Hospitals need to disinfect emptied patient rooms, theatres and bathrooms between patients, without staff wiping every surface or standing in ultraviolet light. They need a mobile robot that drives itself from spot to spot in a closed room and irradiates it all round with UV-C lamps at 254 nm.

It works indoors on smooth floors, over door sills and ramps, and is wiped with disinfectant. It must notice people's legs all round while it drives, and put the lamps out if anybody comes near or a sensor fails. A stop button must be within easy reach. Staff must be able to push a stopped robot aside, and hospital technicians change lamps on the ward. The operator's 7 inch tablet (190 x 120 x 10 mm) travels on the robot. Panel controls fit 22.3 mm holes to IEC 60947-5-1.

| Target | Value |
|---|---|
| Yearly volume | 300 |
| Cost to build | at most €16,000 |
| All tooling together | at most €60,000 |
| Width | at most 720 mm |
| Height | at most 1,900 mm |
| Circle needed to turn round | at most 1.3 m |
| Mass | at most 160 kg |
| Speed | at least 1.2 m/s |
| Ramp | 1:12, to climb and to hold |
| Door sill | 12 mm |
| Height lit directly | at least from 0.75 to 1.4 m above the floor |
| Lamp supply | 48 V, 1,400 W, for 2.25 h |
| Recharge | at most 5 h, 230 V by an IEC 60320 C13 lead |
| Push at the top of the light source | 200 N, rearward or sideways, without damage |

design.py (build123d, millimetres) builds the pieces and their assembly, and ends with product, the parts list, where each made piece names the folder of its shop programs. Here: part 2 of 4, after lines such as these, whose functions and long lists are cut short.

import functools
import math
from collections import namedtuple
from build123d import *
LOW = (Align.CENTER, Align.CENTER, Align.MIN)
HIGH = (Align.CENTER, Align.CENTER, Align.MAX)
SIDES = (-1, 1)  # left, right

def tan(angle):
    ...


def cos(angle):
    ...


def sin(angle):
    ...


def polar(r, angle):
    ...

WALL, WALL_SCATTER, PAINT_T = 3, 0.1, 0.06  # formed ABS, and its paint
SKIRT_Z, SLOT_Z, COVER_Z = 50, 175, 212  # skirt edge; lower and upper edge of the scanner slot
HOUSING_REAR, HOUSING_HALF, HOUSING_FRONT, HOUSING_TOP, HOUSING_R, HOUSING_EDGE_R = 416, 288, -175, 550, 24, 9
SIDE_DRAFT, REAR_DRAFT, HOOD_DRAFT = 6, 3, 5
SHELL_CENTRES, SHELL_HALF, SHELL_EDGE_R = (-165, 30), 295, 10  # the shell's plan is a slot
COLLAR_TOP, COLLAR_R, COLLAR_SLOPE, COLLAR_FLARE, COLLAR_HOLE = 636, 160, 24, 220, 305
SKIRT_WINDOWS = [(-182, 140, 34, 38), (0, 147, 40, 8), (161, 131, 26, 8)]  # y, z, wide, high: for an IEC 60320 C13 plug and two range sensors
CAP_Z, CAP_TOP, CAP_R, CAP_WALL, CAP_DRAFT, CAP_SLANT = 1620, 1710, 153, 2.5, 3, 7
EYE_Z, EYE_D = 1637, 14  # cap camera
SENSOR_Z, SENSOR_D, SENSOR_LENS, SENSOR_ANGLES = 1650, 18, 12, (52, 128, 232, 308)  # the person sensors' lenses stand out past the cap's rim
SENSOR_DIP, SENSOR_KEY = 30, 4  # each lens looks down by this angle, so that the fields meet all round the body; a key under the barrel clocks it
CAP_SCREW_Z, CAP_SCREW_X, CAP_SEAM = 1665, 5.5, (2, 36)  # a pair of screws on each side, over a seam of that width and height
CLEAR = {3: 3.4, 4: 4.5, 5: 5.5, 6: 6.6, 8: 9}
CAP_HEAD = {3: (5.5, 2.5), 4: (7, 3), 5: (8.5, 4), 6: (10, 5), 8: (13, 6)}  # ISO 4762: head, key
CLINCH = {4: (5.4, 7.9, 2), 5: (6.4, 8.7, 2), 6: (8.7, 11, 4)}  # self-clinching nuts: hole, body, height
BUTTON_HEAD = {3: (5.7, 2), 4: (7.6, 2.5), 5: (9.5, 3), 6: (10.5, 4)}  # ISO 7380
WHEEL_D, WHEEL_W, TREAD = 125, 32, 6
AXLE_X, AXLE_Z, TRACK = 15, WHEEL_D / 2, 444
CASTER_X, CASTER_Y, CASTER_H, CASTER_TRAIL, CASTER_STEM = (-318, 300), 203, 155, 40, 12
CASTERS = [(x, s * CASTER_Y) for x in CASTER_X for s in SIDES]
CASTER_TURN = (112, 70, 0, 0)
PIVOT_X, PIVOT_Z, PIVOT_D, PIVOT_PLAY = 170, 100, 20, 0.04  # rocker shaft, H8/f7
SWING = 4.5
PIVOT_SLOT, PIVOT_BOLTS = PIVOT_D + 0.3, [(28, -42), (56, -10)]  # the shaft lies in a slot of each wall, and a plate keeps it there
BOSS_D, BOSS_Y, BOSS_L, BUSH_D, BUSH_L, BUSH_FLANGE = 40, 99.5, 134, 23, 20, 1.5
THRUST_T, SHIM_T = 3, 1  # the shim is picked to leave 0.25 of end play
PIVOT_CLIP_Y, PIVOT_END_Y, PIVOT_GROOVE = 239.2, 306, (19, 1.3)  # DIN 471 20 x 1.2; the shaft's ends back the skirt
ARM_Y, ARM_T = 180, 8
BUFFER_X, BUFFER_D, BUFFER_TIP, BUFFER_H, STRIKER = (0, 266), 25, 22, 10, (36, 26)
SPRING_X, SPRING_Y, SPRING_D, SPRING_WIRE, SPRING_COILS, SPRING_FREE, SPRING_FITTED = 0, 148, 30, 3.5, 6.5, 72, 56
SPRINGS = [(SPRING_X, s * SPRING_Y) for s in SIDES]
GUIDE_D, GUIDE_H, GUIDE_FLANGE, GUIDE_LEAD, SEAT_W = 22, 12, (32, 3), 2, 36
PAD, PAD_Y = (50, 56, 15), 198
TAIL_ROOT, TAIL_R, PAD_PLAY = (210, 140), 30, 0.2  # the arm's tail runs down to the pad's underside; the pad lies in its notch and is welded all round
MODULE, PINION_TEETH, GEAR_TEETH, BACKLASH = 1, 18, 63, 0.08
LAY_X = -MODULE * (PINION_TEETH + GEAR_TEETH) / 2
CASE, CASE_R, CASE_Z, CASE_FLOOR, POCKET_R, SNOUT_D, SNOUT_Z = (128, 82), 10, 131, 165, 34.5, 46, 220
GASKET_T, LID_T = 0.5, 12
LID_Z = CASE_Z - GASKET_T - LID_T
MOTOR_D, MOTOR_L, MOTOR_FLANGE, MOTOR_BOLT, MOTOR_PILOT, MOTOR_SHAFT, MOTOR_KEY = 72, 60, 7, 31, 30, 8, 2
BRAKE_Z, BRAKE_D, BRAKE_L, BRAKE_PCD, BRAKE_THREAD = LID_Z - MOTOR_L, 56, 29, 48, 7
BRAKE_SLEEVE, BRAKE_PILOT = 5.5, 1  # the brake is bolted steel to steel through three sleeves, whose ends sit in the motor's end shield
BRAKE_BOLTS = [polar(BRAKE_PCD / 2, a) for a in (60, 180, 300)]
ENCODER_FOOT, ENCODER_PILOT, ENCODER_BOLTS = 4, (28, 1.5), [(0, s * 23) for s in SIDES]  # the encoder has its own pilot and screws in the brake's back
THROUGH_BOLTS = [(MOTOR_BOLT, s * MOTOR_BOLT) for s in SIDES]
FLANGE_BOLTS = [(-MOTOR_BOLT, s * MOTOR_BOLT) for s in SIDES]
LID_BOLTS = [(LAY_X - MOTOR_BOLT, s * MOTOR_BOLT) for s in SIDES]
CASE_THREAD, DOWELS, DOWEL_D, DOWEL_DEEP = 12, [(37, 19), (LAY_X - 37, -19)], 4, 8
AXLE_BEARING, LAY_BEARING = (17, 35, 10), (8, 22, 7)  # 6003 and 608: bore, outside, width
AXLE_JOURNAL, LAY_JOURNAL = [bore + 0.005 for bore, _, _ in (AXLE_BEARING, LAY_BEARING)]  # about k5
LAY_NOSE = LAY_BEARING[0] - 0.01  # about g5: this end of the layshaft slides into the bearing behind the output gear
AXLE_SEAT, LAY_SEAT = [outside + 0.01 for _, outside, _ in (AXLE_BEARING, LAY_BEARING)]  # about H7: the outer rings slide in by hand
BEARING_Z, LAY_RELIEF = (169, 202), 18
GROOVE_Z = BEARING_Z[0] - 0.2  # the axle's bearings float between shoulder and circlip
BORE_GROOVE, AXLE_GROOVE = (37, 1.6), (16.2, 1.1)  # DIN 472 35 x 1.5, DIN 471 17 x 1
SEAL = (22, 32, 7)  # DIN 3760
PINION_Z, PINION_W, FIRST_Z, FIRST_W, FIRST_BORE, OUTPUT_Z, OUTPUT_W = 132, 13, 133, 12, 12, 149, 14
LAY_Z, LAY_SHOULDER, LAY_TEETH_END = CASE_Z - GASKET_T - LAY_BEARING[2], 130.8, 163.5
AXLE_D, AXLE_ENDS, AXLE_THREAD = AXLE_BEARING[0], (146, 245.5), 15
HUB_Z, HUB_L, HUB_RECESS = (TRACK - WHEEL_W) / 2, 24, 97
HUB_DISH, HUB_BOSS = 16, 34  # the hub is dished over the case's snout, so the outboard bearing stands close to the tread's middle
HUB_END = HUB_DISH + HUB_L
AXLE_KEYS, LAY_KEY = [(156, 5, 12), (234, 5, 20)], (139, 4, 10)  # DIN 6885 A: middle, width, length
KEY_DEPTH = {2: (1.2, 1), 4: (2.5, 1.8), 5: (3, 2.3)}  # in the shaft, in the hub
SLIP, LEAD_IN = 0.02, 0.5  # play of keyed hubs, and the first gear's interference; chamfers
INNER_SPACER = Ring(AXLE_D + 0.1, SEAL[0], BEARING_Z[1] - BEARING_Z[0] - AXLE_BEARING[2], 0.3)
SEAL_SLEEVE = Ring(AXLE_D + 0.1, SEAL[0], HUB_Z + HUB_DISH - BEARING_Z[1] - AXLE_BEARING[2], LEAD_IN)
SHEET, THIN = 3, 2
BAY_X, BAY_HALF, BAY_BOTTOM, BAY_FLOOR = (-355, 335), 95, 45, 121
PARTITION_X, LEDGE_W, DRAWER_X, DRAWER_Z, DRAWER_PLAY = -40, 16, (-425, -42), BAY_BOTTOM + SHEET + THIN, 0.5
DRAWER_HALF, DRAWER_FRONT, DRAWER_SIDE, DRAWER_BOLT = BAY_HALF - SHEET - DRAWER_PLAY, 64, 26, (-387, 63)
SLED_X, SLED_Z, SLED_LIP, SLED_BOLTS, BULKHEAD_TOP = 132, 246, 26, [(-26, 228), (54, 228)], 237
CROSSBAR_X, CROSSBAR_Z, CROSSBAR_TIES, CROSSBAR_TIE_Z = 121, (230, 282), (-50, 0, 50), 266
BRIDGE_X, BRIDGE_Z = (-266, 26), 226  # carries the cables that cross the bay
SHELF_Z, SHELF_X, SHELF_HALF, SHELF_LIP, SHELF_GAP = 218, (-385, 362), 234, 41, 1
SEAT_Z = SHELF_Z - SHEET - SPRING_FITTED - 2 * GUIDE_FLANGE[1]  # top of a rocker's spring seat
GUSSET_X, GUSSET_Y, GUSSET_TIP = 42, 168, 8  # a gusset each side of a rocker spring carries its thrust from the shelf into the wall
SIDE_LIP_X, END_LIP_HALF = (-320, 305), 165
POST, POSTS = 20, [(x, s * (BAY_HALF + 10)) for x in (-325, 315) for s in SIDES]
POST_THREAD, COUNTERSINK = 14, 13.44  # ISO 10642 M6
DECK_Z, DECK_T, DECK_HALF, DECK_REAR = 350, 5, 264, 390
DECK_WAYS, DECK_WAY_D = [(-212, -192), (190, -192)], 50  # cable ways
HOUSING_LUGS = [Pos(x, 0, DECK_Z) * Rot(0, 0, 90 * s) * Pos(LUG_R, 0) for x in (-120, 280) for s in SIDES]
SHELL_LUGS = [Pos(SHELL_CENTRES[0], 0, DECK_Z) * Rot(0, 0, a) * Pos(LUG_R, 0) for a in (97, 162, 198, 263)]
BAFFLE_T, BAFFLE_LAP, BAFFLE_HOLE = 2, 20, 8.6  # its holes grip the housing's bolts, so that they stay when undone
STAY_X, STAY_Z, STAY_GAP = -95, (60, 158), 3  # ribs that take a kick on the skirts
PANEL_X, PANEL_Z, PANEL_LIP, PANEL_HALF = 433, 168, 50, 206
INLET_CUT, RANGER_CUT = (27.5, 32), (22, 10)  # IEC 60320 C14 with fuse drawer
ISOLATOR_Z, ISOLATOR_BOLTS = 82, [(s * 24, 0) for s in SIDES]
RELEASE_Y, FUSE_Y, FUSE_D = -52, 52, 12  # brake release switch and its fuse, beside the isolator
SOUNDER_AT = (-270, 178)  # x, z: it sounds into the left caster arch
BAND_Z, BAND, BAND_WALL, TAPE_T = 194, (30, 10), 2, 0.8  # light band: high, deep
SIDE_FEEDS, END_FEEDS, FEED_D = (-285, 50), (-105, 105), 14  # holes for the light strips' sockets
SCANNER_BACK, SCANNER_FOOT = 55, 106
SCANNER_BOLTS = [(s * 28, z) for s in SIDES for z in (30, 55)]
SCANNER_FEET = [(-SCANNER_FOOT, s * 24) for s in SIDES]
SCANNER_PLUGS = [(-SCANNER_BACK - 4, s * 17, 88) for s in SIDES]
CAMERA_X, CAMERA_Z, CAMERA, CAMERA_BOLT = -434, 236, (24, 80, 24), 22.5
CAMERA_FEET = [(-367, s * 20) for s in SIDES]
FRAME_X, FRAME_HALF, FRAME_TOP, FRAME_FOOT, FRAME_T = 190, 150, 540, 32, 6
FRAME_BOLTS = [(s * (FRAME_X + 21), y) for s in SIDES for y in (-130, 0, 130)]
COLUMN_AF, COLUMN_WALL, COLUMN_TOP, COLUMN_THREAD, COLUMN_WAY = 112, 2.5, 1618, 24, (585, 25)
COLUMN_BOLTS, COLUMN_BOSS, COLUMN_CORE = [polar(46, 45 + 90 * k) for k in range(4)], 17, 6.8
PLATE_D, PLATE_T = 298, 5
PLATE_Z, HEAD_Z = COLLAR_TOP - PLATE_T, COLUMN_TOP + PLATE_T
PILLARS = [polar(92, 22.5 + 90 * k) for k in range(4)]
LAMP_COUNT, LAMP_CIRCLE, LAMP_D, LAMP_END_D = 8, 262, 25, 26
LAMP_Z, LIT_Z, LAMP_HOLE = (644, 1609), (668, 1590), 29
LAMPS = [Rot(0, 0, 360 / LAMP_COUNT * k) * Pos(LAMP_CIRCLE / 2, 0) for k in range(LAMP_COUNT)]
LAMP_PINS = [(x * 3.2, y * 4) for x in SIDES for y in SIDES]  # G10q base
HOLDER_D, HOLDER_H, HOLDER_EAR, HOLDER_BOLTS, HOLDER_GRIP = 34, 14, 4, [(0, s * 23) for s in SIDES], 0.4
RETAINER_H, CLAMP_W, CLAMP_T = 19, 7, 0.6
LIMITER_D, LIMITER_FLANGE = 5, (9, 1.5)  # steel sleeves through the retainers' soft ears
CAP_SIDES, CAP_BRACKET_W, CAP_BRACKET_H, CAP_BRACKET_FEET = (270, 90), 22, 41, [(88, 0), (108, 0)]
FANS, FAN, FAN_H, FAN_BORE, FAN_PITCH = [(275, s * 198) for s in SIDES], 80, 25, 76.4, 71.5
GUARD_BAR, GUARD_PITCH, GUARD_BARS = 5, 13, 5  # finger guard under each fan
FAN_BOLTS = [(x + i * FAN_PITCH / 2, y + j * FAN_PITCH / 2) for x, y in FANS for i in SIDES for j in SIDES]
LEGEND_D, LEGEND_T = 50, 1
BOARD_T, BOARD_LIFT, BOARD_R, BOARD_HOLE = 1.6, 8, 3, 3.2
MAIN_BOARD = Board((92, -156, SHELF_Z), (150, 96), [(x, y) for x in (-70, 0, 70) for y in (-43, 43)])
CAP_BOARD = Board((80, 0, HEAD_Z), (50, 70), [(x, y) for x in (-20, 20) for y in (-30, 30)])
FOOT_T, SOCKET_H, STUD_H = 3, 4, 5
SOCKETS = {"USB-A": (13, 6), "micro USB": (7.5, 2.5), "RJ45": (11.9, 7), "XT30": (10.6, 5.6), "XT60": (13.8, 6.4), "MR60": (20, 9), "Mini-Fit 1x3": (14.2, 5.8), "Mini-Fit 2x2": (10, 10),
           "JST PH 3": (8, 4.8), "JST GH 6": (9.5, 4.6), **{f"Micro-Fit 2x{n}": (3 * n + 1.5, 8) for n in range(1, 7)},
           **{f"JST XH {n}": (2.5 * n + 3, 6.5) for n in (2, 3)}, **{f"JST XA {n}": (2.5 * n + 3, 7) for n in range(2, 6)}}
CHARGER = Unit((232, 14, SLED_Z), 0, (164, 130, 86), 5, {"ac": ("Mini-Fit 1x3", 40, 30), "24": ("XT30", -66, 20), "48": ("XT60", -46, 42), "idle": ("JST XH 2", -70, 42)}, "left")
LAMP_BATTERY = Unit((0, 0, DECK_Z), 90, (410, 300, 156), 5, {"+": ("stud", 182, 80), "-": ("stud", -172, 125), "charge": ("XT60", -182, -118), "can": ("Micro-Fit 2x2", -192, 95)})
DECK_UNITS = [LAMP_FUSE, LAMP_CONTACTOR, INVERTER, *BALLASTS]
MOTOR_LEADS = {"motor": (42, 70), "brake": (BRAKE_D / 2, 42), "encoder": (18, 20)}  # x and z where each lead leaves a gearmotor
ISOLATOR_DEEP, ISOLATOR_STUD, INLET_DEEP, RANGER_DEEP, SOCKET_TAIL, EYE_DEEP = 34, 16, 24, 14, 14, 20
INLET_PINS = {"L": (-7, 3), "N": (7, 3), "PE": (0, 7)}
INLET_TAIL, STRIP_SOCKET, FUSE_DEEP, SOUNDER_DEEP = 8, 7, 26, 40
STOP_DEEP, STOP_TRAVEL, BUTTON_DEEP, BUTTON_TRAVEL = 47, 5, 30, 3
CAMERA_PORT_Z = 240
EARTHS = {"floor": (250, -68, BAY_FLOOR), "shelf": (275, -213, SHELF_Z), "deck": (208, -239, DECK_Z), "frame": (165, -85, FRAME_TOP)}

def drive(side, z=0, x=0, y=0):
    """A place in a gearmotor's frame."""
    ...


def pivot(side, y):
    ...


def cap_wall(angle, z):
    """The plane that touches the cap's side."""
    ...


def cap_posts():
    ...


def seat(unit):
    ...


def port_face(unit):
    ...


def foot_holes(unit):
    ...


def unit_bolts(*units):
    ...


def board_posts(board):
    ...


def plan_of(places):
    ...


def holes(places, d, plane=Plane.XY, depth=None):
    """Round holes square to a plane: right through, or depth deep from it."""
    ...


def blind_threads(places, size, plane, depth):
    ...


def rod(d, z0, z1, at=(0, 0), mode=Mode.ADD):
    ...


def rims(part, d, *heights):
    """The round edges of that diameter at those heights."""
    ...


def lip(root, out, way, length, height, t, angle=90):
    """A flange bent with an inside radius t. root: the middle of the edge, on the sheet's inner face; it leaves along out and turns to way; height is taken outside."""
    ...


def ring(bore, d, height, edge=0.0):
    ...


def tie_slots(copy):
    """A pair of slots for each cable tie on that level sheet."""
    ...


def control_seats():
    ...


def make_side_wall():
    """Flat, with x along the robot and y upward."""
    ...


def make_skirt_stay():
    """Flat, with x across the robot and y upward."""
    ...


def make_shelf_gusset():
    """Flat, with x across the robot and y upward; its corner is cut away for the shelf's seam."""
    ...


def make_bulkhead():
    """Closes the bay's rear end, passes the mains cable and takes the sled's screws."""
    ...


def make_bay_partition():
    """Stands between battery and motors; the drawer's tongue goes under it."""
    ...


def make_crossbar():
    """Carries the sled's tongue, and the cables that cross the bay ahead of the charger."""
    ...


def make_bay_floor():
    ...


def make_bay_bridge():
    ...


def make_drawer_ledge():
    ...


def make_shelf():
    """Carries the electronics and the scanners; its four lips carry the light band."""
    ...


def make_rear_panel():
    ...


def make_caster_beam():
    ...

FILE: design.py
def fan_slots():
    with BuildSketch(mode=Mode.PRIVATE) as slots:
        Circle(FAN_BORE / 2)
        with GridLocations(GUARD_PITCH, 0, GUARD_BARS, 1):
            Rectangle(GUARD_BAR, FAN, mode=Mode.SUBTRACT)
        fillet(slots.vertices().filter_by(lambda v: abs(v.Y) > 1), 2)
    return slots.sketch


def make_deck():
    with BuildPart() as deck:
        with BuildSketch() as plan:
            with Locations((SHELL_CENTRES[0], 0)):
                Circle(DECK_HALF)
                Rectangle(DECK_REAR - SHELL_CENTRES[0], 2 * DECK_HALF, align=(Align.MIN, Align.CENTER))
            fillet(plan.vertices().group_by(Axis.X)[-1], 25)
            RectangleRounded(250, 150, 20, mode=Mode.SUBTRACT)  # air reaches the battery's underside
            tie_slots("Deck-1")
            for fan in FANS:
                add(Pos(fan) * fan_slots(), mode=Mode.SUBTRACT)
        extrude(amount=-DECK_T)
        holes(DECK_WAYS, DECK_WAY_D)
        with Locations(*POSTS):
            CounterSinkHole(CLEAR[6] / 2, COUNTERSINK / 2, counter_sink_angle=90)
        holes(plan_of(HOUSING_LUGS + SHELL_LUGS), CLEAR[6])
        holes(plan_of(unit_bolts(*DECK_UNITS)) + FAN_BOLTS, 4)
        holes([*plan_of(unit_bolts(LAMP_BATTERY)), *FRAME_BOLTS, EARTHS["deck"][:2]], 5)
    return deck.part


def make_air_baffle():
    """Closes the gap between deck and housing. The fans draw from the scanner slot, and their air must pass ballasts, battery and inverter to leave at the nose."""
    rise = DECK_Z - DECK_T - BAFFLE_T - COVER_Z
    rear, half = HOUSING_REAR - WALL - rise * tan(REAR_DRAFT), HOUSING_HALF - WALL - rise * tan(SIDE_DRAFT)
    with BuildPart() as baffle:
        with BuildSketch() as plan:
            with Locations((HOUSING_FRONT, 0)):
                Rectangle(rear - HOUSING_FRONT, 2 * half, align=(Align.MIN, Align.CENTER))
                Rectangle(DECK_REAR - BAFFLE_LAP - HOUSING_FRONT, 2 * (DECK_HALF - BAFFLE_LAP), align=(Align.MIN, Align.CENTER), mode=Mode.SUBTRACT)
            fillet(plan.vertices().filter_by(lambda v: v.X > 0), HOUSING_R - WALL)
        extrude(amount=-BAFFLE_T)
        holes(plan_of(HOUSING_LUGS), BAFFLE_HOLE)
    return baffle.part


def make_scanner_bracket():
    """In the scanner's frame."""
    top, root = SHELF_Z - COVER_Z + SHEET, -SCANNER_BACK - 2 * SHEET
    with BuildPart() as bracket:
        with Locations((root, 0, top)):
            Box(SCANNER_FOOT + 7 + root, 76, SHEET, align=(Align.MAX, Align.CENTER, Align.MAX))
        fillet(bracket.edges().filter_by(Axis.Z).group_by(Axis.X)[0], 12)
        add(lip((root, 0, top), (1, 0, 0), (0, 0, 1), 76, 60, SHEET))
        holes(SCANNER_FEET, CLEAR[4])
        holes(SCANNER_BOLTS, CLEAR[5], Plane.YZ)
    return bracket.part


def make_camera_bracket():
    root = CAMERA_X + 2 * SHEET
    with BuildPart() as bracket:
        with Locations((root, 0, 0)):
            Box(CAMERA_FEET[0][0] + 9 - root, 60, SHEET, align=(Align.MIN, Align.CENTER, Align.MIN))
        fillet(bracket.edges().filter_by(Axis.Z).group_by(Axis.X)[-1], 6)
        add(lip((root, 0, SHEET), (-1, 0, 0), (0, 0, 1), 60, 34, SHEET))
        holes(CAMERA_FEET, CLEAR[4])
        holes([(s * CAMERA_BOLT, CAMERA_PORT_Z - SHELF_Z) for s in SIDES], CLEAR[3], Plane.YZ)
        with BuildSketch(Plane.YZ.offset(CAMERA_X)):
            with Locations((0, CAMERA_PORT_Z - SHELF_Z)):
                SlotOverall(18, 10)  # USB-C plug
        extrude(amount=SHEET, mode=Mode.SUBTRACT)
    return bracket.part


# ---- Rockers
def make_pivot_shaft():
    with BuildPart() as shaft:
        rod(PIVOT_D - PIVOT_PLAY, -PIVOT_END_Y, PIVOT_END_Y)
        chamfer(shaft.edges().filter_by(GeomType.CIRCLE), 1)
        with Locations((0, 0, PIVOT_CLIP_Y), (0, 0, -PIVOT_CLIP_Y - PIVOT_GROOVE[1])):
            add(ring(PIVOT_GROOVE[0], PIVOT_D + 1, PIVOT_GROOVE[1]), mode=Mode.SUBTRACT)
    return shaft.part


def make_pivot_plate():
    """Flat, about the shaft. It is also the thrust face of the inner bush."""
    (x0, z0), (x1, z1) = PIVOT_BOLTS
    with BuildPart() as plate:
        with BuildSketch() as outline:
            Polygon((-20, 20), (-20, -20), (x0 - 6, z0 - 10), (x0 + 10, z0 - 10), (x1 + 11, z1 - 10), (x1 + 11, z1 + 10), (20, 20), align=None)
            fillet(outline.vertices(), 8)
        extrude(amount=THRUST_T)
        holes([(0, 0)], PIVOT_SLOT)
        holes(PIVOT_BOLTS, CLEAR[6])
    return plate.part


def striker_z(x):
    """The underside of the plate that meets the buffer at x at the end of the swing."""
    free = SHELF_Z - SHEET - BUFFER_H - PIVOT_Z - (abs(x - PIVOT_X) + BUFFER_TIP / 2) * tan(SWING)
    return round(PIVOT_Z + free * cos(SWING) - ARM_T, 1)


def make_buffer_plate():
    with BuildPart() as plate:
        with BuildSketch():
            RectangleRounded(*STRIKER, 4)
        extrude(amount=ARM_T)
    return plate.part


def make_spring_seat():
    """About the spring's axis; its edge toward +y is welded to the rocker arm."""
    with BuildPart() as plate:
        with BuildSketch() as outline:
            with Locations((0, ARM_Y - SPRING_Y)):
                Rectangle(SEAT_W, ARM_Y - SPRING_Y + SEAT_W / 2, align=(Align.CENTER, Align.MAX))
            fillet(outline.vertices().group_by(Axis.Y)[0], 12)
        extrude(amount=-ARM_T)
        holes([(0, 0)], 5)
    return plate.part


def make_spring_guide():
    with BuildPart() as guide:
        rod(GUIDE_FLANGE[0], 0, GUIDE_FLANGE[1])
        rod(GUIDE_D, 0, GUIDE_H)
        chamfer(rims(guide, GUIDE_D, GUIDE_H), GUIDE_LEAD)
        holes([(0, 0)], CLEAR[5])
    return guide.part


def make_rocker_spring():
    return ring(SPRING_D - 2 * SPRING_WIRE, SPRING_D, SPRING_FITTED)


def make_rocker_arm():
    """Flat, with x along the robot and y upward."""
    low, front, rear, pad = AXLE_Z - CASE[1] / 2, AXLE_X + LAY_X - 44, CASTER_X[1] + PAD[0] / 2, CASTER_H + PAD[2]
    nose, tail = map(striker_z, BUFFER_X)
    notch = rear - PAD[0] - PAD_PLAY
    with BuildPart() as arm:
        with BuildSketch() as outline:
            Polygon((front, low), (60, low), (186, 68), (204, 100), TAIL_ROOT, (notch, CASTER_H), (notch, pad), (rear, pad), (rear, tail), (230, tail), (40, nose), (-28, nose), (front, 108), align=None)
            Polygon((30, 122), (120, 122), (160, 160), (30, 160), align=None, mode=Mode.SUBTRACT)
            fillet([v for v in outline.vertices() if v.X not in (TAIL_ROOT[0], notch)], 6)
            fillet(outline.vertices().sort_by_distance(TAIL_ROOT)[0], TAIL_R)
        extrude(amount=ARM_T)
        holes([(AXLE_X, AXLE_Z)], SNOUT_D + 0.3)
        holes([(PIVOT_X, PIVOT_Z)], BOSS_D + 0.2)
        holes([(AXLE_X + x, AXLE_Z + y) for x, y in THROUGH_BOLTS + LID_BOLTS], CLEAR[6])
    return arm.part


def make_rocker_boss():
    with BuildPart() as boss:
        rod(BOSS_D, 0, BOSS_L)
        holes([(0, 0)], BUSH_D)
        chamfer(boss.edges().filter_by(GeomType.CIRCLE), LEAD_IN)
    return boss.part


def make_caster_pad():
    with BuildPart() as pad:
        Box(*PAD, align=LOW)
        holes([(0, CASTER_Y - PAD_Y)], CASTER_STEM)
    return pad.part


# ---- Gearboxes and drive wheels, in the gearmotor's frame
def gear_outline(teeth):
    """Involute teeth of 20 degrees, the first one on +x."""
    pitch = MODULE * teeth / 2
    base, root, tip = pitch * cos(20), pitch - 1.25 * MODULE, pitch + MODULE

    def half(r):
        pressure = math.acos(min(base / r, 1))
        return math.degrees((math.pi * MODULE - BACKLASH) / (4 * pitch) + tan(20) - math.radians(20) - math.tan(pressure) + pressure)

    start, step = max(base, root), 360 / teeth
    with BuildLine() as tooth:
        for s in SIDES:
            ThreePointArc(*[polar(r, s * half(r)) for r in (start, (start + tip) / 2, tip)])
            if root < start:
                Line(polar(root, s * half(root)), polar(start, s * half(start)))
        CenterArc((0, 0), tip, -half(tip), 2 * half(tip))
        CenterArc((0, 0), root, half(root), step - 2 * half(root))
    return Face(Wire([edge.rotate(Axis.Z, step * k) for k in range(teeth) for edge in tooth.edges()]))


def keyway(bore, width):
    """DIN 6885; its corner radius of 0.2 is left out"""
    with Locations((0, 0, -1)):
        Box(bore / 2 + KEY_DEPTH[width][1], width, 100, align=(Align.MIN, Align.CENTER, Align.MIN), mode=Mode.SUBTRACT)


def key_seat(d, z, width):
    """The floor of a shaft's keyway, which faces +x."""
    return Plane((d / 2 - KEY_DEPTH[width][0], 0, z), (0, 0, 1), (1, 0, 0))


def parallel_key(width, length):
    with BuildPart() as key:
        with BuildSketch():
            SlotOverall(length, width)
        extrude(amount=width)
    return key.part


def keyed_gear(teeth, width, bore, key):
    with BuildPart() as gear:
        extrude(gear_outline(teeth), width, dir=(0, 0, 1))
        holes([(0, 0)], bore)
        chamfer(rims(gear, bore, 0, width), LEAD_IN)
        keyway(bore, key)
    return gear.part


def make_motor_pinion():
    return keyed_gear(PINION_TEETH, PINION_W, MOTOR_SHAFT + SLIP, MOTOR_KEY)


def make_first_gear():
    return keyed_gear(GEAR_TEETH, FIRST_W, FIRST_BORE, LAY_KEY[1])


def make_output_gear():
    return keyed_gear(GEAR_TEETH, OUTPUT_W, AXLE_D, AXLE_KEYS[0][1])


def make_layshaft():
    end = CASE_FLOOR + LAY_BEARING[2]
    with BuildPart() as shaft:
        rod(LAY_JOURNAL, LAY_Z, LAY_SHOULDER)
        rod(FIRST_BORE + SLIP, LAY_SHOULDER, CASE_FLOOR)  # the first gear is pressed on
        rod(LAY_NOSE, CASE_FLOOR, end)
        chamfer(rims(shaft, LAY_JOURNAL, LAY_Z) + rims(shaft, LAY_NOSE, end) + rims(shaft, FIRST_BORE + SLIP, LAY_SHOULDER), LEAD_IN)
        extrude(Pos(0, 0, FIRST_Z + FIRST_W) * gear_outline(PINION_TEETH), LAY_TEETH_END - FIRST_Z - FIRST_W, dir=(0, 0, 1))
        add(key_seat(FIRST_BORE, *LAY_KEY[:2]) * parallel_key(*LAY_KEY[1:]), mode=Mode.SUBTRACT)
    return shaft.part


def make_axle():
    with BuildPart() as axle:
        rod(AXLE_D - SLIP, *AXLE_ENDS)
        chamfer(axle.edges().filter_by(GeomType.CIRCLE), LEAD_IN)
        rod(AXLE_JOURNAL, BEARING_Z[0], BEARING_Z[1] + AXLE_BEARING[2])
        rod(SEAL[0], OUTPUT_Z + OUTPUT_W, BEARING_Z[0])
        with Locations((0, 0, OUTPUT_Z - AXLE_GROOVE[1])):
            add(ring(AXLE_GROOVE[0], AXLE_D + 1, AXLE_GROOVE[1]), mode=Mode.SUBTRACT)
        for z, width, length in AXLE_KEYS:
            add(key_seat(AXLE_D, z, width) * parallel_key(width, length), mode=Mode.SUBTRACT)
        blind_threads([(0, 0)], 6, Plane.XY.offset(AXLE_ENDS[1]), AXLE_THREAD)
    return axle.part


def make_inner_spacer():
    return ring(*INNER_SPACER)


def make_seal_sleeve():
    return ring(*SEAL_SLEEVE)


def case_outline(pocket=False):
    with BuildSketch() as outline:
        with Locations((LAY_X / 2, 0)):
            RectangleRounded(*CASE, CASE_R)
            if pocket:
                SlotCenterToCenter(-LAY_X, 2 * POCKET_R, mode=Mode.SUBTRACT)
    return outline.sketch


def make_gear_case():
    joint = Plane((0, 0, CASE_Z), (1, 0, 0), (0, 0, -1))
    seat_end = CASE_FLOOR + LAY_BEARING[2]
    with BuildPart() as case:
        extrude(Pos(0, 0, CASE_Z) * case_outline(pocket=True), CASE_FLOOR - CASE_Z)
        extrude(Pos(0, 0, CASE_FLOOR) * case_outline(), ARM_Y - CASE_FLOOR)
        rod(SNOUT_D, ARM_Y, SNOUT_Z)
        holes([(0, 0)], SEAL[1])
        rod(AXLE_SEAT, CASE_FLOOR, BEARING_Z[1] + AXLE_BEARING[2], mode=Mode.SUBTRACT)
        rod(BORE_GROOVE[0], GROOVE_Z - BORE_GROOVE[1], GROOVE_Z, mode=Mode.SUBTRACT)
        rod(LAY_SEAT, CASE_FLOOR, seat_end, (LAY_X, 0), Mode.SUBTRACT)
        rod(LAY_RELIEF, seat_end, seat_end + 1, (LAY_X, 0), Mode.SUBTRACT)
        chamfer(rims(case, AXLE_SEAT, CASE_FLOOR) + rims(case, LAY_SEAT, CASE_FLOOR) + rims(case, SEAL[1], SNOUT_Z) + rims(case, SNOUT_D, SNOUT_Z), LEAD_IN)
        blind_threads(THROUGH_BOLTS + LID_BOLTS, 5, joint, CASE_THREAD)
        blind_threads(THROUGH_BOLTS + LID_BOLTS, 6, Plane.XY.offset(ARM_Y), CASE_THREAD)
        for dowel in DOWELS:
            rod(DOWEL_D, CASE_Z, CASE_Z + DOWEL_DEEP, dowel, Mode.SUBTRACT)
    return case.part


def make_gear_cover():
    with BuildPart() as cover:
        extrude(case_outline(), -LID_T)
        holes([(0, 0)], MOTOR_PILOT)
        holes([(LAY_X, 0)], LAY_SEAT, depth=LAY_BEARING[2])
        holes([(LAY_X, 0)], LAY_RELIEF, depth=LAY_BEARING[2] + 1)
        chamfer(rims(cover, LAY_SEAT, 0) + rims(cover, MOTOR_PILOT, -LID_T), LEAD_IN)
        holes(THROUGH_BOLTS + LID_BOLTS, CLEAR[5])
        holes(FLANGE_BOLTS, 5)
        holes(DOWELS, DOWEL_D + SLIP)
    return cover.part


def make_case_gasket():
    with BuildPart() as gasket:
        extrude(case_outline(pocket=True), GASKET_T)
        holes(THROUGH_BOLTS + LID_BOLTS, CLEAR[5])
        holes(DOWELS, CLEAR[4])
    return gasket.part


def make_wheel_hub():
    with BuildPart() as hub:
        rod(WHEEL_D - 2 * TREAD, 0, WHEEL_W)
        rod(HUB_BOSS, WHEEL_W, HUB_END)
        rod(HUB_RECESS, 0, HUB_DISH, mode=Mode.SUBTRACT)
        holes([(0, 0)], AXLE_D)
        fillet(rims(hub, HUB_RECESS, HUB_DISH) + rims(hub, HUB_BOSS, WHEEL_W), 0.4)
        chamfer(rims(hub, AXLE_D, HUB_DISH) + rims(hub, HUB_RECESS, 0) + rims(hub, HUB_BOSS, HUB_END), LEAD_IN)
        keyway(AXLE_D, AXLE_KEYS[1][1])
    return hub.part


def make_tyre():
    with BuildPart() as tyre:
        add(ring(WHEEL_D - 2 * TREAD, WHEEL_D, WHEEL_W))
        fillet(rims(tyre, WHEEL_D, 0, WHEEL_W), 3)
    return tyre.part


# ---- Upper frame and tower
def make_tower_frame():
    """A hat section that bridges the lamp battery"""
    high, root = FRAME_TOP - DECK_Z, FRAME_X - 2 * FRAME_T
    with BuildPart() as frame:
        with BuildSketch():
            Rectangle(2 * root, 2 * FRAME_HALF)
            tie_slots("Tower frame-1")
        extrude(amount=-FRAME_T)
        for s in SIDES:
            add(lip((s * root, 0, -FRAME_T), (s, 0, 0), (0, 0, -1), 2 * FRAME_HALF, high - 2 * FRAME_T, FRAME_T))
            add(lip((s * FRAME_X, 0, 2 * FRAME_T - high), (0, 0, -1), (s, 0, 0), 2 * FRAME_HALF, FRAME_FOOT + FRAME_T, FRAME_T))
        with BuildSketch(Plane.YZ):
            with Locations(*[(s * 68, -high / 2) for s in SIDES]):
                RectangleRounded(90, 110, 15)  # air passes over the battery
        extrude(amount=FRAME_X, both=True, mode=Mode.SUBTRACT)
        holes(FRAME_BOLTS, CLEAR[5])
        holes([EARTHS["frame"][:2]], 5)
        holes(COLUMN_BOLTS, CLEAR[8])
        holes(PILLARS, 6)
    return frame.part


def column_section():
    with BuildSketch() as section:
        RegularPolygon(COLUMN_AF / 2, LAMP_COUNT, major_radius=False, rotation=180 / LAMP_COUNT)
        fillet(section.vertices(), 4)
        offset(amount=-COLUMN_WALL, mode=Mode.SUBTRACT)
        with Locations(*COLUMN_BOLTS):
            Circle(COLUMN_BOSS / 2)  # screw ports
            Circle(COLUMN_CORE / 2, mode=Mode.SUBTRACT)
    return section.sketch


def make_reflector_column():
    length = COLUMN_TOP - FRAME_TOP
    with BuildPart() as column:
        extrude(column_section(), length)
        for z in (COLUMN_THREAD, length):
            holes(COLUMN_BOLTS, 8, Plane.XY.offset(z), COLUMN_THREAD)
        holes([(0, COLUMN_WAY[0] - FRAME_TOP)], COLUMN_WAY[1], Plane.XZ.offset(COLUMN_AF / 2), 2 * COLUMN_WALL)
    return column.part


def holder_bolts():
    return [lamp * Pos(bolt) for lamp in LAMPS for bolt in HOLDER_BOLTS]


def make_lower_lamp_plate():
    with BuildPart() as plate:
        with BuildSketch():
            Circle(PLATE_D / 2)
            RegularPolygon(COLUMN_AF / 2 + 0.4, LAMP_COUNT, major_radius=False, rotation=180 / LAMP_COUNT, mode=Mode.SUBTRACT)
        extrude(amount=PLATE_T)
        holes(plan_of(LAMPS), 20)
        holes(plan_of(holder_bolts()), 3)
        holes(PILLARS, CLEAR[6])
    return plate.part


def make_upper_lamp_plate():
    with BuildPart() as plate:
        with BuildSketch():
            Circle(PLATE_D / 2)
            tie_slots("Upper lamp plate-1")
        extrude(amount=PLATE_T)
        holes([(0, 0)], DECK_WAY_D)
        holes(plan_of(LAMPS), LAMP_HOLE)
        holes(plan_of(holder_bolts() + board_posts(CAP_BOARD) + cap_posts()), 3)
        holes(COLUMN_BOLTS, CLEAR[8])
    return plate.part


def eared_holder(hole, height):
    """The outside that lamp sockets and retainers share."""
    with BuildPart() as holder:
        with BuildSketch():
            SlotCenterToCenter(2 * HOLDER_BOLTS[1][1], 12, rotation=90)
        extrude(amount=HOLDER_EAR)
        rod(HOLDER_D, 0, height)
        fillet(rims(holder, HOLDER_D, height), 1.5)
        holes(HOLDER_BOLTS, hole)
    return holder.part


def make_lamp_retainer():
    with BuildPart() as retainer:
        add(eared_holder(LIMITER_D, RETAINER_H))
        holes([(0, 0)], LAMP_END_D - HOLDER_GRIP)
        chamfer(rims(retainer, LAMP_END_D - HOLDER_GRIP, 0, RETAINER_H), 1)
    return retainer.part

def make_cap_bracket():
    """Reaches out over a lamp to the cap's wall, along +x"""
    rise, inside = CAP_SCREW_Z - HEAD_Z - BOARD_LIFT, CAP_R - CAP_WALL - (CAP_SCREW_Z - CAP_Z) * tan(CAP_DRAFT)
    face = math.sqrt(inside**2 - (CAP_BRACKET_W / 2) ** 2)
    root = face + (rise - 2 * SHEET) * tan(CAP_DRAFT) - 2 * SHEET / cos(CAP_DRAFT)
    with BuildPart() as bracket:
        with Locations((root, 0, 0)):
            Box(root - CAP_BRACKET_FEET[0][0] + 7, CAP_BRACKET_W, SHEET, align=(Align.MAX, Align.CENTER, Align.MIN))
        fillet(bracket.edges().filter_by(Axis.Z).group_by(Axis.X)[0], 6)
        add(lip((root, 0, SHEET), (1, 0, 0), (0, 0, 1), CAP_BRACKET_W, CAP_BRACKET_H, SHEET, 90 + CAP_DRAFT))
        holes(CAP_BRACKET_FEET, CLEAR[3])
        holes([(s * CAP_SCREW_X, 0) for s in SIDES], 3, Plane((inside + CAP_WALL, 0, rise), (0, 1, 0), (cos(CAP_DRAFT), 0, sin(CAP_DRAFT))))
    return bracket.part


def bare_board(board):
    with BuildPart() as pcb:
        with BuildSketch():
            RectangleRounded(*board.size, BOARD_R)
        extrude(amount=BOARD_T)
        holes(board.holes, BOARD_HOLE)
    return pcb.part


def make_main_board():
    return bare_board(MAIN_BOARD)


def make_cap_board():
    return bare_board(CAP_BOARD)


# ---- Standard parts
@functools.cache
def cap_screw(size, length):
    head, key = CAP_HEAD[size]
    with BuildPart() as screw:
        rod(head, 0, size)
        rod(size, -length, 0)
        chamfer(rims(screw, head, size) + rims(screw, size, -length), 0.1 * size)
        with BuildSketch(Plane.XY.offset(size)):
            RegularPolygon(key / 2, 6, major_radius=False)
        extrude(amount=-0.55 * size, mode=Mode.SUBTRACT)
    return screw.part


@functools.cache
def button_screw(size, length):
    (head, key), high = BUTTON_HEAD[size], 0.55 * size
    with BuildPart() as screw:
        with BuildSketch(Plane.XZ):
            with BuildLine():
                Polyline((0.2 * head, high), (0, high), (0, -length), (0.38 * size, -length), (size / 2, 0.12 * size - length), (size / 2, 0), (head / 2, 0), (head / 2, 0.15 * high))
                ThreePointArc((head / 2, 0.15 * high), (0.45 * head, 0.4 * high), (0.2 * head, high))
            make_face()
        revolve(axis=Axis.Z)
        with BuildSketch(Plane.XY.offset(high)):
            RegularPolygon(key / 2, 6, major_radius=False)
        extrude(amount=-0.6 * high, mode=Mode.SUBTRACT)
    return screw.part


def make_deck_bolt():
    with BuildPart() as screw:
        Cone(3, COUNTERSINK / 2, COUNTERSINK / 2 - 3, align=HIGH)
        rod(6, -16, 0)
        chamfer(rims(screw, 6, -16), 0.6)
        with BuildSketch():
            RegularPolygon(2, 6, major_radius=False)
        extrude(amount=-2.2, mode=Mode.SUBTRACT)
    return screw.part


@functools.cache
def standoff(size, length, flats, stud):
    """Male-female hexagon spacer; the stud points to -z."""
    with BuildPart() as spacer:
        with BuildSketch():
            RegularPolygon(flats / 2, 6, major_radius=False)
        extrude(amount=length)
        rod(size, -stud, 0)
        holes([(0, 0)], size, Plane.XY.offset(length), 2 * size)
    return spacer.part


@functools.cache
def clinch_nut(size):
    hole, body, high = CLINCH[size]
    with BuildPart() as nut:
        rod(body, 0, high)
        rod(hole, -0.9, 0)
        holes([(0, 0)], size)
    return nut.part


def make_caster_nut():
    with BuildPart() as nut:
        with BuildSketch():
            RegularPolygon(9, 6, major_radius=False)
        extrude(amount=6)
        holes([(0, 0)], CASTER_STEM)
    return nut.part


def flanged_sleeve(bore, d, length, flange):
    """The flange lies on z = 0."""
    with BuildPart() as sleeve:
        rod(flange[0], 0, flange[1])
        rod(d, -length, 0)
        holes([(0, 0)], bore)
    return sleeve.part


def inner_ring(bore, outside, width):
    return ring(bore, bore + 0.32 * (outside - bore), width)


def outer_ring(bore, outside, width):
    return ring(bore + 0.32 * (outside - bore) + 0.5, outside, width, 0.3)


def circlip(inside, outside, t):
    with BuildPart() as clip:
        add(ring(inside, outside, t))
        Box(outside, 3.5, 3 * t, align=(Align.MAX, Align.CENTER, Align.CENTER), mode=Mode.SUBTRACT)
        holes([(-math.sqrt(((inside + outside) / 4) ** 2 - 3.5**2), s * 3.5) for s in SIDES], 1.5)
    return clip.part


def make_earth_washer():
    with BuildPart() as washer:
        add(ring(5.3, 10, 1))
        with PolarLocations(5, 10):
            Box(2, 0.8, 4, mode=Mode.SUBTRACT)
    return washer.part


def make_dowel():
    with BuildPart() as dowel:
        rod(DOWEL_D, 0, 14)
        chamfer(dowel.edges().filter_by(GeomType.CIRCLE), 0.4)
    return dowel.part


def make_pivot_bush():
    with BuildPart() as bush:
        rod(30, 0, BUSH_FLANGE)
        rod(BUSH_D, -BUSH_L, 0)
        holes([(0, 0)], PIVOT_D + 0.02)
        chamfer(rims(bush, BUSH_D, -BUSH_L), 0.6)
    return bush.part


def make_shaft_seal():
    with BuildPart() as seal:
        add(ring(*SEAL, 0.4))
        add(ring(SEAL[0] + 2.5, SEAL[1] - 2.5, SEAL[2] - 2), mode=Mode.SUBTRACT)
    return seal.part


def make_rocker_buffer():
    with BuildPart() as buffer:
        Cone(BUFFER_TIP / 2, BUFFER_D / 2, BUFFER_H, align=HIGH)
        rod(6, 0, 15)
    return buffer.part


def grommet(hole, panel):
    """Quick-fit type, with a small lower lip. Lies in a panel from z = 0 down."""
    with BuildPart() as rubber:
        rod(hole + 5, 0, 2)
        rod(hole, -panel, 0)
        rod(1.1 * hole, -panel - 2, -panel)
        holes([(0, 0)], hole - 4)
        ends = rubber.edges().filter_by(GeomType.CIRCLE).group_by(Axis.Z)
        fillet(ends[0] + ends[-1], 1)
    return rubber.part


# ---- Casters: the head seats at z = 0, the wheel trails toward +x
def make_caster_head():
    with BuildPart() as head:
        rod(50, -5, 0)
        fillet(rims(head, 50, 0), 2.5)
        rod(CASTER_STEM, -11, 25)
        rod(17, -11.4, -9.4)  # the king pin's riveted end
        chamfer(rims(head, CASTER_STEM, 25), 1)
    return head.part


def make_caster_fork():
    axle = AXLE_Z - CASTER_H
    with BuildPart() as fork:
        rod(52, -9.2, -5.2)
        for s in SIDES:
            with BuildSketch(Plane.XZ.offset(s * 19.25)):
                with BuildLine():
                    Polyline((CASTER_TRAIL + 12, axle + 3), (24, -34), (17, -6), (-17, -6), (-17, -26))
                    ThreePointArc((-17, -26), (-2, -62), (CASTER_TRAIL - 9, axle - 8))
                    ThreePointArc((CASTER_TRAIL - 9, axle - 8), (CASTER_TRAIL + 6, axle - 11), (CASTER_TRAIL + 12, axle + 3))
                make_face()
            extrude(amount=1.25, both=True)
        with Locations((-15.75, 0, -6)):
            Box(2.5, 40, 20, align=HIGH)
        with Locations(Location((CASTER_TRAIL, 0, axle), (90, 0, 0))):
            Cylinder(7, 47)
            Cylinder(7, 36, mode=Mode.SUBTRACT)
            Cylinder(4, 36)
        rod(CASTER_STEM + 0.2, -10, 0, mode=Mode.SUBTRACT)
    return fork.part


def make_caster_wheel():
    with BuildPart() as wheel:
        Cylinder(48, 26)
        fillet(wheel.edges().filter_by(GeomType.CIRCLE), 2)
        Cylinder(10, 35.6)
        holes([(0, 0)], 8.2)
    return wheel.part


def make_caster_tyre():
    with BuildPart() as tyre:
        Cylinder(WHEEL_D / 2, WHEEL_W)
        fillet(tyre.edges().filter_by(GeomType.CIRCLE), 6.5)
        holes([(0, 0)], 96)
    return tyre.part


# ---- Motor, brake and encoder, in the gearmotor's frame
def make_motor_stator():
    with BuildPart() as motor:
        rod(MOTOR_D, BRAKE_Z, LID_Z)
        chamfer(rims(motor, MOTOR_D, BRAKE_Z), 2)
        with BuildSketch(Plane.XY.offset(LID_Z)):
            RectangleRounded(76, 76, 7)
        extrude(amount=-MOTOR_FLANGE)
        rod(MOTOR_PILOT - 0.04, LID_Z, LID_Z + 3)
        with Locations(Plane.YZ.offset(MOTOR_D / 2).location * Pos(0, MOTOR_LEADS["motor"][1])):
            Cylinder(6, 2 * MOTOR_LEADS["motor"][0] - MOTOR_D)  # cable gland
        rod(41, BRAKE_Z + 8, LID_Z - 8, mode=Mode.SUBTRACT)
        holes([(0, 0)], MOTOR_SHAFT + 0.1)
        holes(THROUGH_BOLTS + FLANGE_BOLTS, CLEAR[5])
        holes(BRAKE_BOLTS, 3, Plane.XY.offset(BRAKE_Z + BRAKE_THREAD), BRAKE_THREAD)
        holes(BRAKE_BOLTS, BRAKE_SLEEVE + 0.05, Plane.XY.offset(BRAKE_Z + BRAKE_PILOT), BRAKE_PILOT)
    return motor.part


def make_motor_rotor():
    with BuildPart() as rotor:
        rod(MOTOR_SHAFT, BRAKE_Z - BRAKE_L - 12, PINION_Z + PINION_W)
        rod(40, BRAKE_Z + 8.2, LID_Z - 8.2)
        for z in (BRAKE_Z - 5, PINION_Z + PINION_W / 2):
            add(key_seat(MOTOR_SHAFT, z, MOTOR_KEY) * parallel_key(MOTOR_KEY, 8))
    return rotor.part


def make_brake_body():
    with BuildPart() as body:
        rod(BRAKE_D, -BRAKE_L, -8.15)  # coil
        rod(BRAKE_D - 1, -8, -5.1)  # armature
        for bolt in BRAKE_BOLTS:
            rod(BRAKE_SLEEVE, -9, BRAKE_PILOT, bolt)
        holes([(0, 0)], 15)
        holes(BRAKE_BOLTS, 3.2)
        rod(ENCODER_PILOT[0], -BRAKE_L, ENCODER_PILOT[1] + 0.5 - BRAKE_L, mode=Mode.SUBTRACT)
        holes(ENCODER_BOLTS, 3, Plane.XY.offset(BRAKE_THREAD - BRAKE_L), BRAKE_THREAD)
    return body.part


def make_brake_disc():
    with BuildPart() as disc:
        rod(40.5, 5, 10)
        rod(14, 0, 10)
        holes([(0, 0)], MOTOR_SHAFT)
        keyway(MOTOR_SHAFT, MOTOR_KEY)
    return disc.part


def make_encoder_body():
    with BuildPart() as body:
        rod(BRAKE_D, -ENCODER_FOOT, 0)
        rod(2 * MOTOR_LEADS["encoder"][0], -17, 0)
        rod(ENCODER_PILOT[0] - 0.1, 0, ENCODER_PILOT[1])
        rod(24, -14, ENCODER_PILOT[1], mode=Mode.SUBTRACT)
        with BuildSketch():
            with PolarLocations(BRAKE_D / 2, len(BRAKE_BOLTS), 60):
                SlotCenterToCenter(BRAKE_D - BRAKE_PCD, 8)  # clear of the brake's screws
        extrude(amount=-ENCODER_FOOT, mode=Mode.SUBTRACT)
        holes(ENCODER_BOLTS, LIMITER_D)
    return body.part


# ---- Electrical units
def boxed_unit(unit, fins=0):
    """A case on two feet, with its sockets and terminal studs, and cooling grooves along its sides."""
    length, width, high = unit.size
    with BuildPart() as case:
        with BuildSketch():
            RectangleRounded(length, width, 4)
        extrude(amount=high)
        chamfer(case.edges().group_by(Axis.Z)[-1], 1)
        with BuildSketch():
            RectangleRounded(length + 6.5 * unit.screw, width - 10, 3)
        extrude(amount=FOOT_T)
        holes(foot_holes(unit), CLEAR[unit.screw])
        if fins:
            with Locations(*[(0, s * width / 2, high * (k + 1) / (fins + 1)) for s in SIDES for k in range(fins)]):
                Box(length - 12, 6, 3, mode=Mode.SUBTRACT)
        for kind, x, y in unit.ports.values():
            place = port_face(unit) * Pos(x, y)
            if kind == "stud":
                with Locations(place):
                    rod(13, 0, STUD_H)
                    rod(6, 0, STUD_H + 9)
                with BuildSketch(Plane(place).offset(STUD_H + 2)):
                    RegularPolygon(5, 6, major_radius=False)  # its nut
                extrude(amount=5)
            else:
                with Locations(place * Pos(0, 0, SOCKET_H)):
                    Box(SOCKETS[kind][0] + 3, SOCKETS[kind][1] + 3, SOCKET_H + 1, align=HIGH)
                    Box(*SOCKETS[kind], 13, align=HIGH, mode=Mode.SUBTRACT)
    return case.part


def charger_fan():
    """The floor of the fan's well in the charger's front end."""
    return Plane((FAN_H - CHARGER.size[0] / 2, 0, CHARGER.size[2] / 2), (0, -1, 0), (-1, 0, 0))


def make_charger():
    """Its own fan runs from the mains. It draws up through the bay's floor and blows between the fins to the rear, where the air leaves by the scanner slot."""
    with BuildPart() as case:
        add(boxed_unit(CHARGER))
        extrude(charger_fan() * fan_slots(), CHARGER.size[0], both=True, mode=Mode.SUBTRACT)
        with Locations(charger_fan()):
            rod(FAN_BORE + 1, 0, FAN_H - 3, mode=Mode.SUBTRACT)
            rod(4, 6, FAN_H)
    return case.part


def make_fuse_holder():
    """The panel's face lies at z = 0."""
    with BuildPart() as holder:
        rod(FUSE_D + 4, 0, 3)
        rod(FUSE_D, -12, 10)
        rod(FUSE_D - 1, -FUSE_DEEP, 0)
        with Locations((0, 0, 10)):
            Box(FUSE_D, 1.2, 3, mode=Mode.SUBTRACT)
    return holder.part


def make_sounder():
    """The panel's face lies at z = 0."""
    with BuildPart() as sounder:
        rod(29, 0, 12)
        fillet(rims(sounder, 29, 12), 2)
        rod(22, -16, 0)
        rod(20, -SOUNDER_DEEP, 0)
        holes([polar(7, 60 * k) for k in range(6)], 3, Plane.XY.offset(12), 3)
    return sounder.part


def make_isolator_body():
    """The panel's back lies at z = 0."""
    with BuildPart() as body:
        with BuildSketch():
            RectangleRounded(62, 50, 8)
        extrude(amount=-ISOLATOR_DEEP)
        for s in SIDES:
            rod(13, -ISOLATOR_DEEP - STUD_H, 0, (s * ISOLATOR_STUD, 0))
            rod(6, -ISOLATOR_DEEP - STUD_H - 9, 0, (s * ISOLATOR_STUD, 0))
            rod(10, -ISOLATOR_DEEP - STUD_H - 7, -ISOLATOR_DEEP - STUD_H - 2, (s * ISOLATOR_STUD, 0))
        holes([(0, 0)], 12.1, depth=10)
        rod(24.2, -10, -4, mode=Mode.SUBTRACT)
        holes(ISOLATOR_BOLTS, 4, depth=8)
    return body.part


def make_isolator_knob():
    with BuildPart() as knob:
        rod(12, -9.9, 0.1)
        rod(24, -9.9, -4.1)  # contact cam
        rod(28, 0.1, 12)
        with BuildSketch(Plane.XY.offset(12)):
            SlotOverall(27, 8)
        extrude(amount=20)
    return knob.part


def snap_in(cut, flange, deep):
    """A body that snaps into the rear panel, whose outside lies at z = 0."""
    with BuildPart() as body:
        with BuildSketch():
            RectangleRounded(*flange, 2)
        extrude(amount=3)
        Box(cut[0] - 0.2, cut[1] - 0.2, deep, align=HIGH)
        with BuildSketch(Plane.XZ):
            Polygon((-cut[0] / 2 - 0.5, -THIN - 0.1), (1 - cut[0] / 2, -THIN - 7), (cut[0] / 2 - 1, -THIN - 7), (cut[0] / 2 + 0.5, -THIN - 0.1), align=None)
        extrude(amount=3, both=True)
    return body.part


def make_mains_inlet():
    with BuildPart() as inlet:
        add(snap_in(INLET_CUT, (31, 36), INLET_DEEP))
        with BuildSketch(Plane.XY.offset(3)):
            Polygon((-12.3, -3.3), (12.3, -3.3), (12.3, 8.3), (7.3, 13.3), (-7.3, 13.3), (-12.3, 8.3), align=None)
        extrude(amount=-16.5, mode=Mode.SUBTRACT)
        with Locations(*[(x, y, 1.5) for x, y in INLET_PINS.values()]):
            Box(2, 4, 16, align=HIGH)
        rod(11, -INLET_DEEP - INLET_TAIL, -INLET_DEEP, (0, INLET_PINS["PE"][1]))  # the lead's moulded strain relief
        with Locations((0, -10.2, 3)):
            Box(24, 8, 1, mode=Mode.SUBTRACT)  # fuse drawer
    return inlet.part


def make_range_sensor():
    with BuildPart() as sensor:
        add(snap_in(RANGER_CUT, (28, 13), RANGER_DEEP))
        holes([(s * 6, 0) for s in SIDES], 6, Plane.XY.offset(3), 1)
    return sensor.part


def make_scanner_body():
    """Hangs head down and looks along +x."""
    with BuildPart() as body:
        with BuildSketch() as plan:
            Circle(50)
            Rectangle(SCANNER_BACK, 76, align=(Align.MAX, Align.CENTER))
            fillet(plan.vertices().group_by(Axis.X)[0], 6)
        extrude(amount=102)
        fillet(body.edges().group_by(Axis.Z)[-1], 3)
        with Locations(*[Location(plug, (0, 90, 0)) for plug in SCANNER_PLUGS]):
            Cylinder(7.5, 5, align=LOW)  # M12 sockets
        holes([(-y, z) for y, z in SCANNER_BOLTS], 5, Plane((-SCANNER_BACK, 0, 0), (0, -1, 0), (-1, 0, 0)), 9)
    return body.part


def make_scanner_window():
    with BuildPart() as window:
        with BuildSketch(Plane.XZ):
            Polygon((0, 0), (0, -58), (44, -58), (48, -54), (48, -46), (45, -44), (36, -4), (36, 0), align=None)
        revolve(axis=Axis.Z)
    return window.part


def make_depth_camera():
    """Its back lies at z = 0."""
    deep, wide, high = CAMERA
    with BuildPart() as camera:
        with BuildSketch():
            RectangleRounded(wide, high, 9)
        extrude(amount=deep)
        fillet(camera.edges().group_by(Axis.Z)[-1], 3)
        holes([(-25, 0), (0, 0), (25, 0)], 9, Plane.XY.offset(deep), 1)
        holes([(s * CAMERA_BOLT, CAMERA_PORT_Z - CAMERA_Z) for s in SIDES], 3, Plane.XY.offset(6), 6)
        with Locations((0, CAMERA_PORT_Z - CAMERA_Z)):
            Box(9, 3.4, 7, align=LOW, mode=Mode.SUBTRACT)
    return camera.part


def band_tape(length, feeds):
    with BuildPart() as tape:
        Box(length, BAND[0], TAPE_T, align=LOW)
        holes([(x, 0) for x in feeds], FEED_D)
    return tape.part


def light_strip(length, feeds):
    with BuildPart() as strip:
        Box(length - 10, 12, 1, align=LOW)
        with GridLocations(33, 0, int(length / 33), 1):
            Box(5, 5, 2.6, align=LOW)
        with Locations(*[(x, 0, -STRIP_SOCKET) for x in feeds]):
            Box(*(size + 2 for size in SOCKETS["JST PH 3"]), STRIP_SOCKET, align=LOW)
            Box(*SOCKETS["JST PH 3"], 5, align=LOW, mode=Mode.SUBTRACT)
    return strip.part


def make_fan_frame():
    with BuildPart() as frame:
        with BuildSketch():
            RectangleRounded(FAN, FAN, 3.5)
            Circle(FAN_BORE / 2, mode=Mode.SUBTRACT)
        extrude(amount=FAN_H)
        with BuildSketch(Plane.XY.offset(FAN_H)):
            Circle(17.5)
            Rectangle(FAN - 2, 4)
            Rectangle(4, FAN - 2)
        extrude(amount=-3)
        rod(4, 6, FAN_H)
        with GridLocations(FAN_PITCH, FAN_PITCH, 2, 2):
            Hole(2.15)
    return frame.part


def make_fan_rotor():
    with BuildPart() as rotor:
        rod(35, 1, FAN_H - 3.2)
        with Locations((0, 0, 11)):
            with PolarLocations(25, 7):
                Box(21, 20, 1.2, rotation=(40, 0, 0))
        rod(4.1, 5.9, FAN_H, mode=Mode.SUBTRACT)
    return rotor.part


# ---- Lamps, cap sensors and controls
def make_lamp_socket():
    floor = LAMP_Z[0] - COLLAR_TOP
    with BuildPart() as socket:
        add(eared_holder(CLEAR[3], HOLDER_H))
        rod(18, -SOCKET_TAIL, 0)
        rod(LAMP_END_D, floor, HOLDER_H, mode=Mode.SUBTRACT)
        holes(LAMP_PINS, 2.4, Plane.XY.offset(floor), 8)
        with BuildSketch(Plane.YZ):  # two spring fingers with curled ends steady the lamp's base
            with Locations((LAMP_END_D / 2, HOLDER_H)):
                Rectangle(1, 11, align=Align.MIN)
                with Locations((3.2, 11)):
                    Circle(3)
                    Circle(2, mode=Mode.SUBTRACT)
            mirror(about=Plane.YZ)
        extrude(amount=3, both=True)
    return socket.part


def make_lamp_clamp():
    """Drawn tight, a little into the retainer. Its screw faces outward, along +x."""
    bore = HOLDER_D - HOLDER_GRIP
    with BuildPart() as clamp:
        rod(bore + 2 * CLAMP_T, 0, CLAMP_W)
        with Locations(Location((0, -bore / 2 - 3.5, CLAMP_W / 2), (0, 90, 0))):
            Box(CLAMP_W, 8, 10)
            Cylinder(1.5, 20)
            with Locations((0, 0, 5)):
                Cylinder(2.75, 5, align=LOW)
            with Locations((0, 0, 10)):
                Box(0.8, 6, 2.4, mode=Mode.SUBTRACT)
        holes([(0, 0)], bore)
    return clamp.part


def make_lamp_tube():
    length = LIT_Z[1] - LIT_Z[0]
    with BuildPart() as tube:
        rod(LAMP_D, 0, length)
        rod(LAMP_D + 0.5, 214, 218)  # band at the amalgam spot
        holes([(0, 0)], LAMP_D - 2.6)
    return tube.part


def lamp_end(length, pins=()):
    with BuildPart() as end:
        rod(LAMP_END_D, 0, length)
        chamfer(end.edges().filter_by(GeomType.CIRCLE), 0.4)
        for pin in pins:
            rod(2.4, -7, 0, pin)
    return end.part


def make_cap_camera():
    """Goes in from inside, up to its rim; the cap's outside lies at z = 0."""
    with BuildPart() as camera:
        rod(EYE_D - 0.1, -EYE_DEEP, 0)
        chamfer(rims(camera, EYE_D - 0.1, 0), LEAD_IN)
        rod(EYE_D + 4, -CAP_WALL - 2, -CAP_WALL - 0.5)
        with Locations((0, 0, -EYE_DEEP)):
            Box(*SOCKETS["micro USB"], 6, align=LOW, mode=Mode.SUBTRACT)
    return camera.part


def make_person_sensor():
    """Goes in from inside, up to its rim; the cap's outside lies at z = 0, and y points up."""
    with BuildPart() as lens:
        rod(SENSOR_LENS, -2, SENSOR_LENS - 2)
        fillet(rims(lens, SENSOR_LENS, SENSOR_LENS - 2), SENSOR_LENS / 2 - 0.5)
    with BuildPart() as sensor:
        rod(SENSOR_D - 0.1, -EYE_DEEP, 1)
        rod(SENSOR_KEY - 0.2, -CAP_WALL - 1, 1, (0, -SENSOR_D / 2))
        with Locations(Location((0, 0, -1), (SENSOR_DIP, 0, 0))):
            add(lens.part)
        rod(SENSOR_D + 4, -CAP_WALL - 2, -CAP_WALL - 0.5)
        with Locations((0, 0, -EYE_DEEP)):
            Box(*SOCKETS["JST GH 6"], 6, align=LOW, mode=Mode.SUBTRACT)
    return sensor.part


def make_stop_body():
    with BuildPart() as body:
        rod(29.5, 0, 8)
        fillet(rims(body, 29.5, 8), 1.2)
        rod(22, -13, 0)
        rod(18.2, 1.9, 8, mode=Mode.SUBTRACT)
    return body.part


def make_stop_head():
    with BuildPart() as head:
        rod(30, 8 + STOP_TRAVEL, 29)
        fillet(rims(head, 30, 29), 6)
        rod(18, 7, 20)
    return head.part


def make_stop_contacts():
    with BuildPart() as contacts:
        with Locations((0, 0, -13)):
            Box(29.5, 29.5, 6, align=HIGH)
            with GridLocations(10, 0, 2, 1):
                Box(9.7, 38, STOP_DEEP - 13, align=HIGH)
    return contacts.part


def make_button_body():
    with BuildPart() as body:
        rod(28, 0, 2.2)
        chamfer(rims(body, 28, 2.2), 0.8)
        rod(22, -16, 0)
        rod(20, -BUTTON_DEEP, 0)
        rod(19.2, -0.3 - BUTTON_TRAVEL, 3, mode=Mode.SUBTRACT)
    return body.part


def make_button_cap():
    with BuildPart() as button:
        rod(19, -0.3, 2.5)
        fillet(rims(button, 19, 2.5), 0.4)
    return button.part


def make_lug_insert():
    with BuildPart() as insert:
        rod(6, -9, 0)
        holes([(0, 0)], 5)
    return insert.part


if __name__ == "__main__":
    FLIP = Rot(180, 0, 0)
    UPRIGHT = Rot(90, 0, 0)
    UP, DOWN, FRONT, REAR, LEFT, RIGHT = (0, 0, 1), (0, 0, -1), (-1, 0, 0), (1, 0, 0), (0, -1, 0), (0, 1, 0)
    casters = [Pos(x, y, CASTER_H) * Rot(0, 0, turn) for (x, y), turn in zip(CASTERS, CASTER_TURN)]
    caster_axles = [place * Pos(CASTER_TRAIL, 0, AXLE_Z - CASTER_H) * Rot(-90, 0, 0) for place in casters]
    lay = {s: drive(s, x=LAY_X) * Rot(0, 0, 180) for s in SIDES}
    side_bands = [Plane((sum(SIDE_LIP_X) / 2, s * (SHELF_HALF + TAPE_T), BAND_Z), (1, 0, 0), (0, s, 0)).location for s in SIDES]
    end_bands = [Plane((x + s * TAPE_T, 0, BAND_Z), (0, 1, 0), (s, 0, 0)).location for s, x in zip(SIDES, SHELF_X)]
    inlet, *rangers = [Plane.YZ.offset(PANEL_X).location * Pos(y, z) for y, z, _, _ in SKIRT_WINDOWS]
    isolator = Plane((DRAWER_X[0] + THIN, 0, ISOLATOR_Z), (0, -1, 0), (-1, 0, 0)).location
    camera = Plane((CAMERA_X, 0, CAMERA_Z), (0, -1, 0), (-1, 0, 0)).location
    legend, rear_legend, *buttons = [plane.location for plane in control_seats()]
    stop, rear_stop = [place * Pos(0, 0, LEGEND_T) for place in (legend, rear_legend)]
    behind = Pos(0, 0, -WALL - PAINT_T) * FLIP
    eye = cap_wall(180, EYE_Z)
    side_feeds = [x - sum(SIDE_LIP_X) / 2 for x in SIDE_FEEDS]
    release, release_fuse = [isolator * Pos(-y, 0, THIN) for y in (RELEASE_Y, FUSE_Y)]
    sounder = Plane.XZ.offset(BAY_HALF).location * Pos(SOUNDER_AT)
    drawer_bolts = [Plane((DRAWER_BOLT[0], 0, DRAWER_BOLT[1]), (1, 0, 0), (0, s, 0)).location for s in SIDES]
    sled_bolts = [Plane.YZ.offset(BAY_X[1]).location * Pos(bolt) for bolt in SLED_BOLTS]
    guides = [place for at in SPRINGS for place in (Pos(*at, SEAT_Z), Pos(*at, SHELF_Z - SHEET) * FLIP)]
    charger_rotor = seat(CHARGER) * charger_fan().location
    sensors = [cap_wall(angle, SENSOR_Z) for angle in SENSOR_ANGLES]
    pivot_bolts = [Pos(x, 0, z) * pivot(s, BAY_HALF) for s in SIDES for x, z in PIVOT_BOLTS]
    posts = board_posts(MAIN_BOARD) + board_posts(CAP_BOARD)

    def each(places, piece):
        return [place * piece for place in places]

    def both(z, piece, places=((0, 0),), turn=Location()):
        """Copies in the left gearmotor, then in the right one."""
        return [drive(s, z, *at) * turn * piece for s in SIDES for at in places]

    def level(places, z, piece, turn=Location()):
        return [Pos(x, y, z) * turn * piece for x, y in places]

    assembly = Compound(children=[
        Pos(0, 0, BAY_FLOOR) * make_bay_floor(),  # Bay floor-1
        *each([Pos(0, y) * UPRIGHT for y in (SHEET - BAY_HALF, BAY_HALF)], make_side_wall()),  # Side wall
        Plane.YZ.offset(BAY_X[1] - SHEET).location * make_bulkhead(),  # Bulkhead-1
        Plane.YZ.offset(PARTITION_X).location * make_bay_partition(),  # Bay partition-1
        Plane.YZ.offset(CROSSBAR_X).location * make_crossbar(),  # Crossbar-1
        Pos(0, 0, BRIDGE_Z) * make_bay_bridge(),  # Bay bridge-1
        *level([((BAY_X[0] + PARTITION_X) / 2, s * (BAY_HALF - SHEET - LEDGE_W / 2)) for s in SIDES], BAY_BOTTOM, make_drawer_ledge()),  # Drawer ledge
        Pos(CASTER_X[0], 0, CASTER_H) * make_caster_beam(),  # Caster beam-1
        Pos(0, 0, SHELF_Z) * make_shelf(),  # Shelf-1
        Pos(0, 0, PANEL_Z) * make_rear_panel(),  # Rear panel-1
        *each([Plane((STAY_X - s * SHEET / 2, 0, 0), (0, s, 0), (s, 0, 0)).location for s in SIDES], make_skirt_stay()),  # Skirt stay
        *each([Plane((SPRING_X + way * GUSSET_X - s * SHEET / 2, 0, 0), (0, s, 0), (s, 0, 0)).location for s in SIDES for way in SIDES], make_shelf_gusset()),  # Shelf gusset
        *level([EARTHS["floor"][:2]], BAY_FLOOR - SHEET, clinch_nut(5), FLIP),  # Clinch nut M5
        *level([EARTHS["shelf"][:2]], SHELF_Z - SHEET, clinch_nut(5), FLIP),  # Clinch nut M5
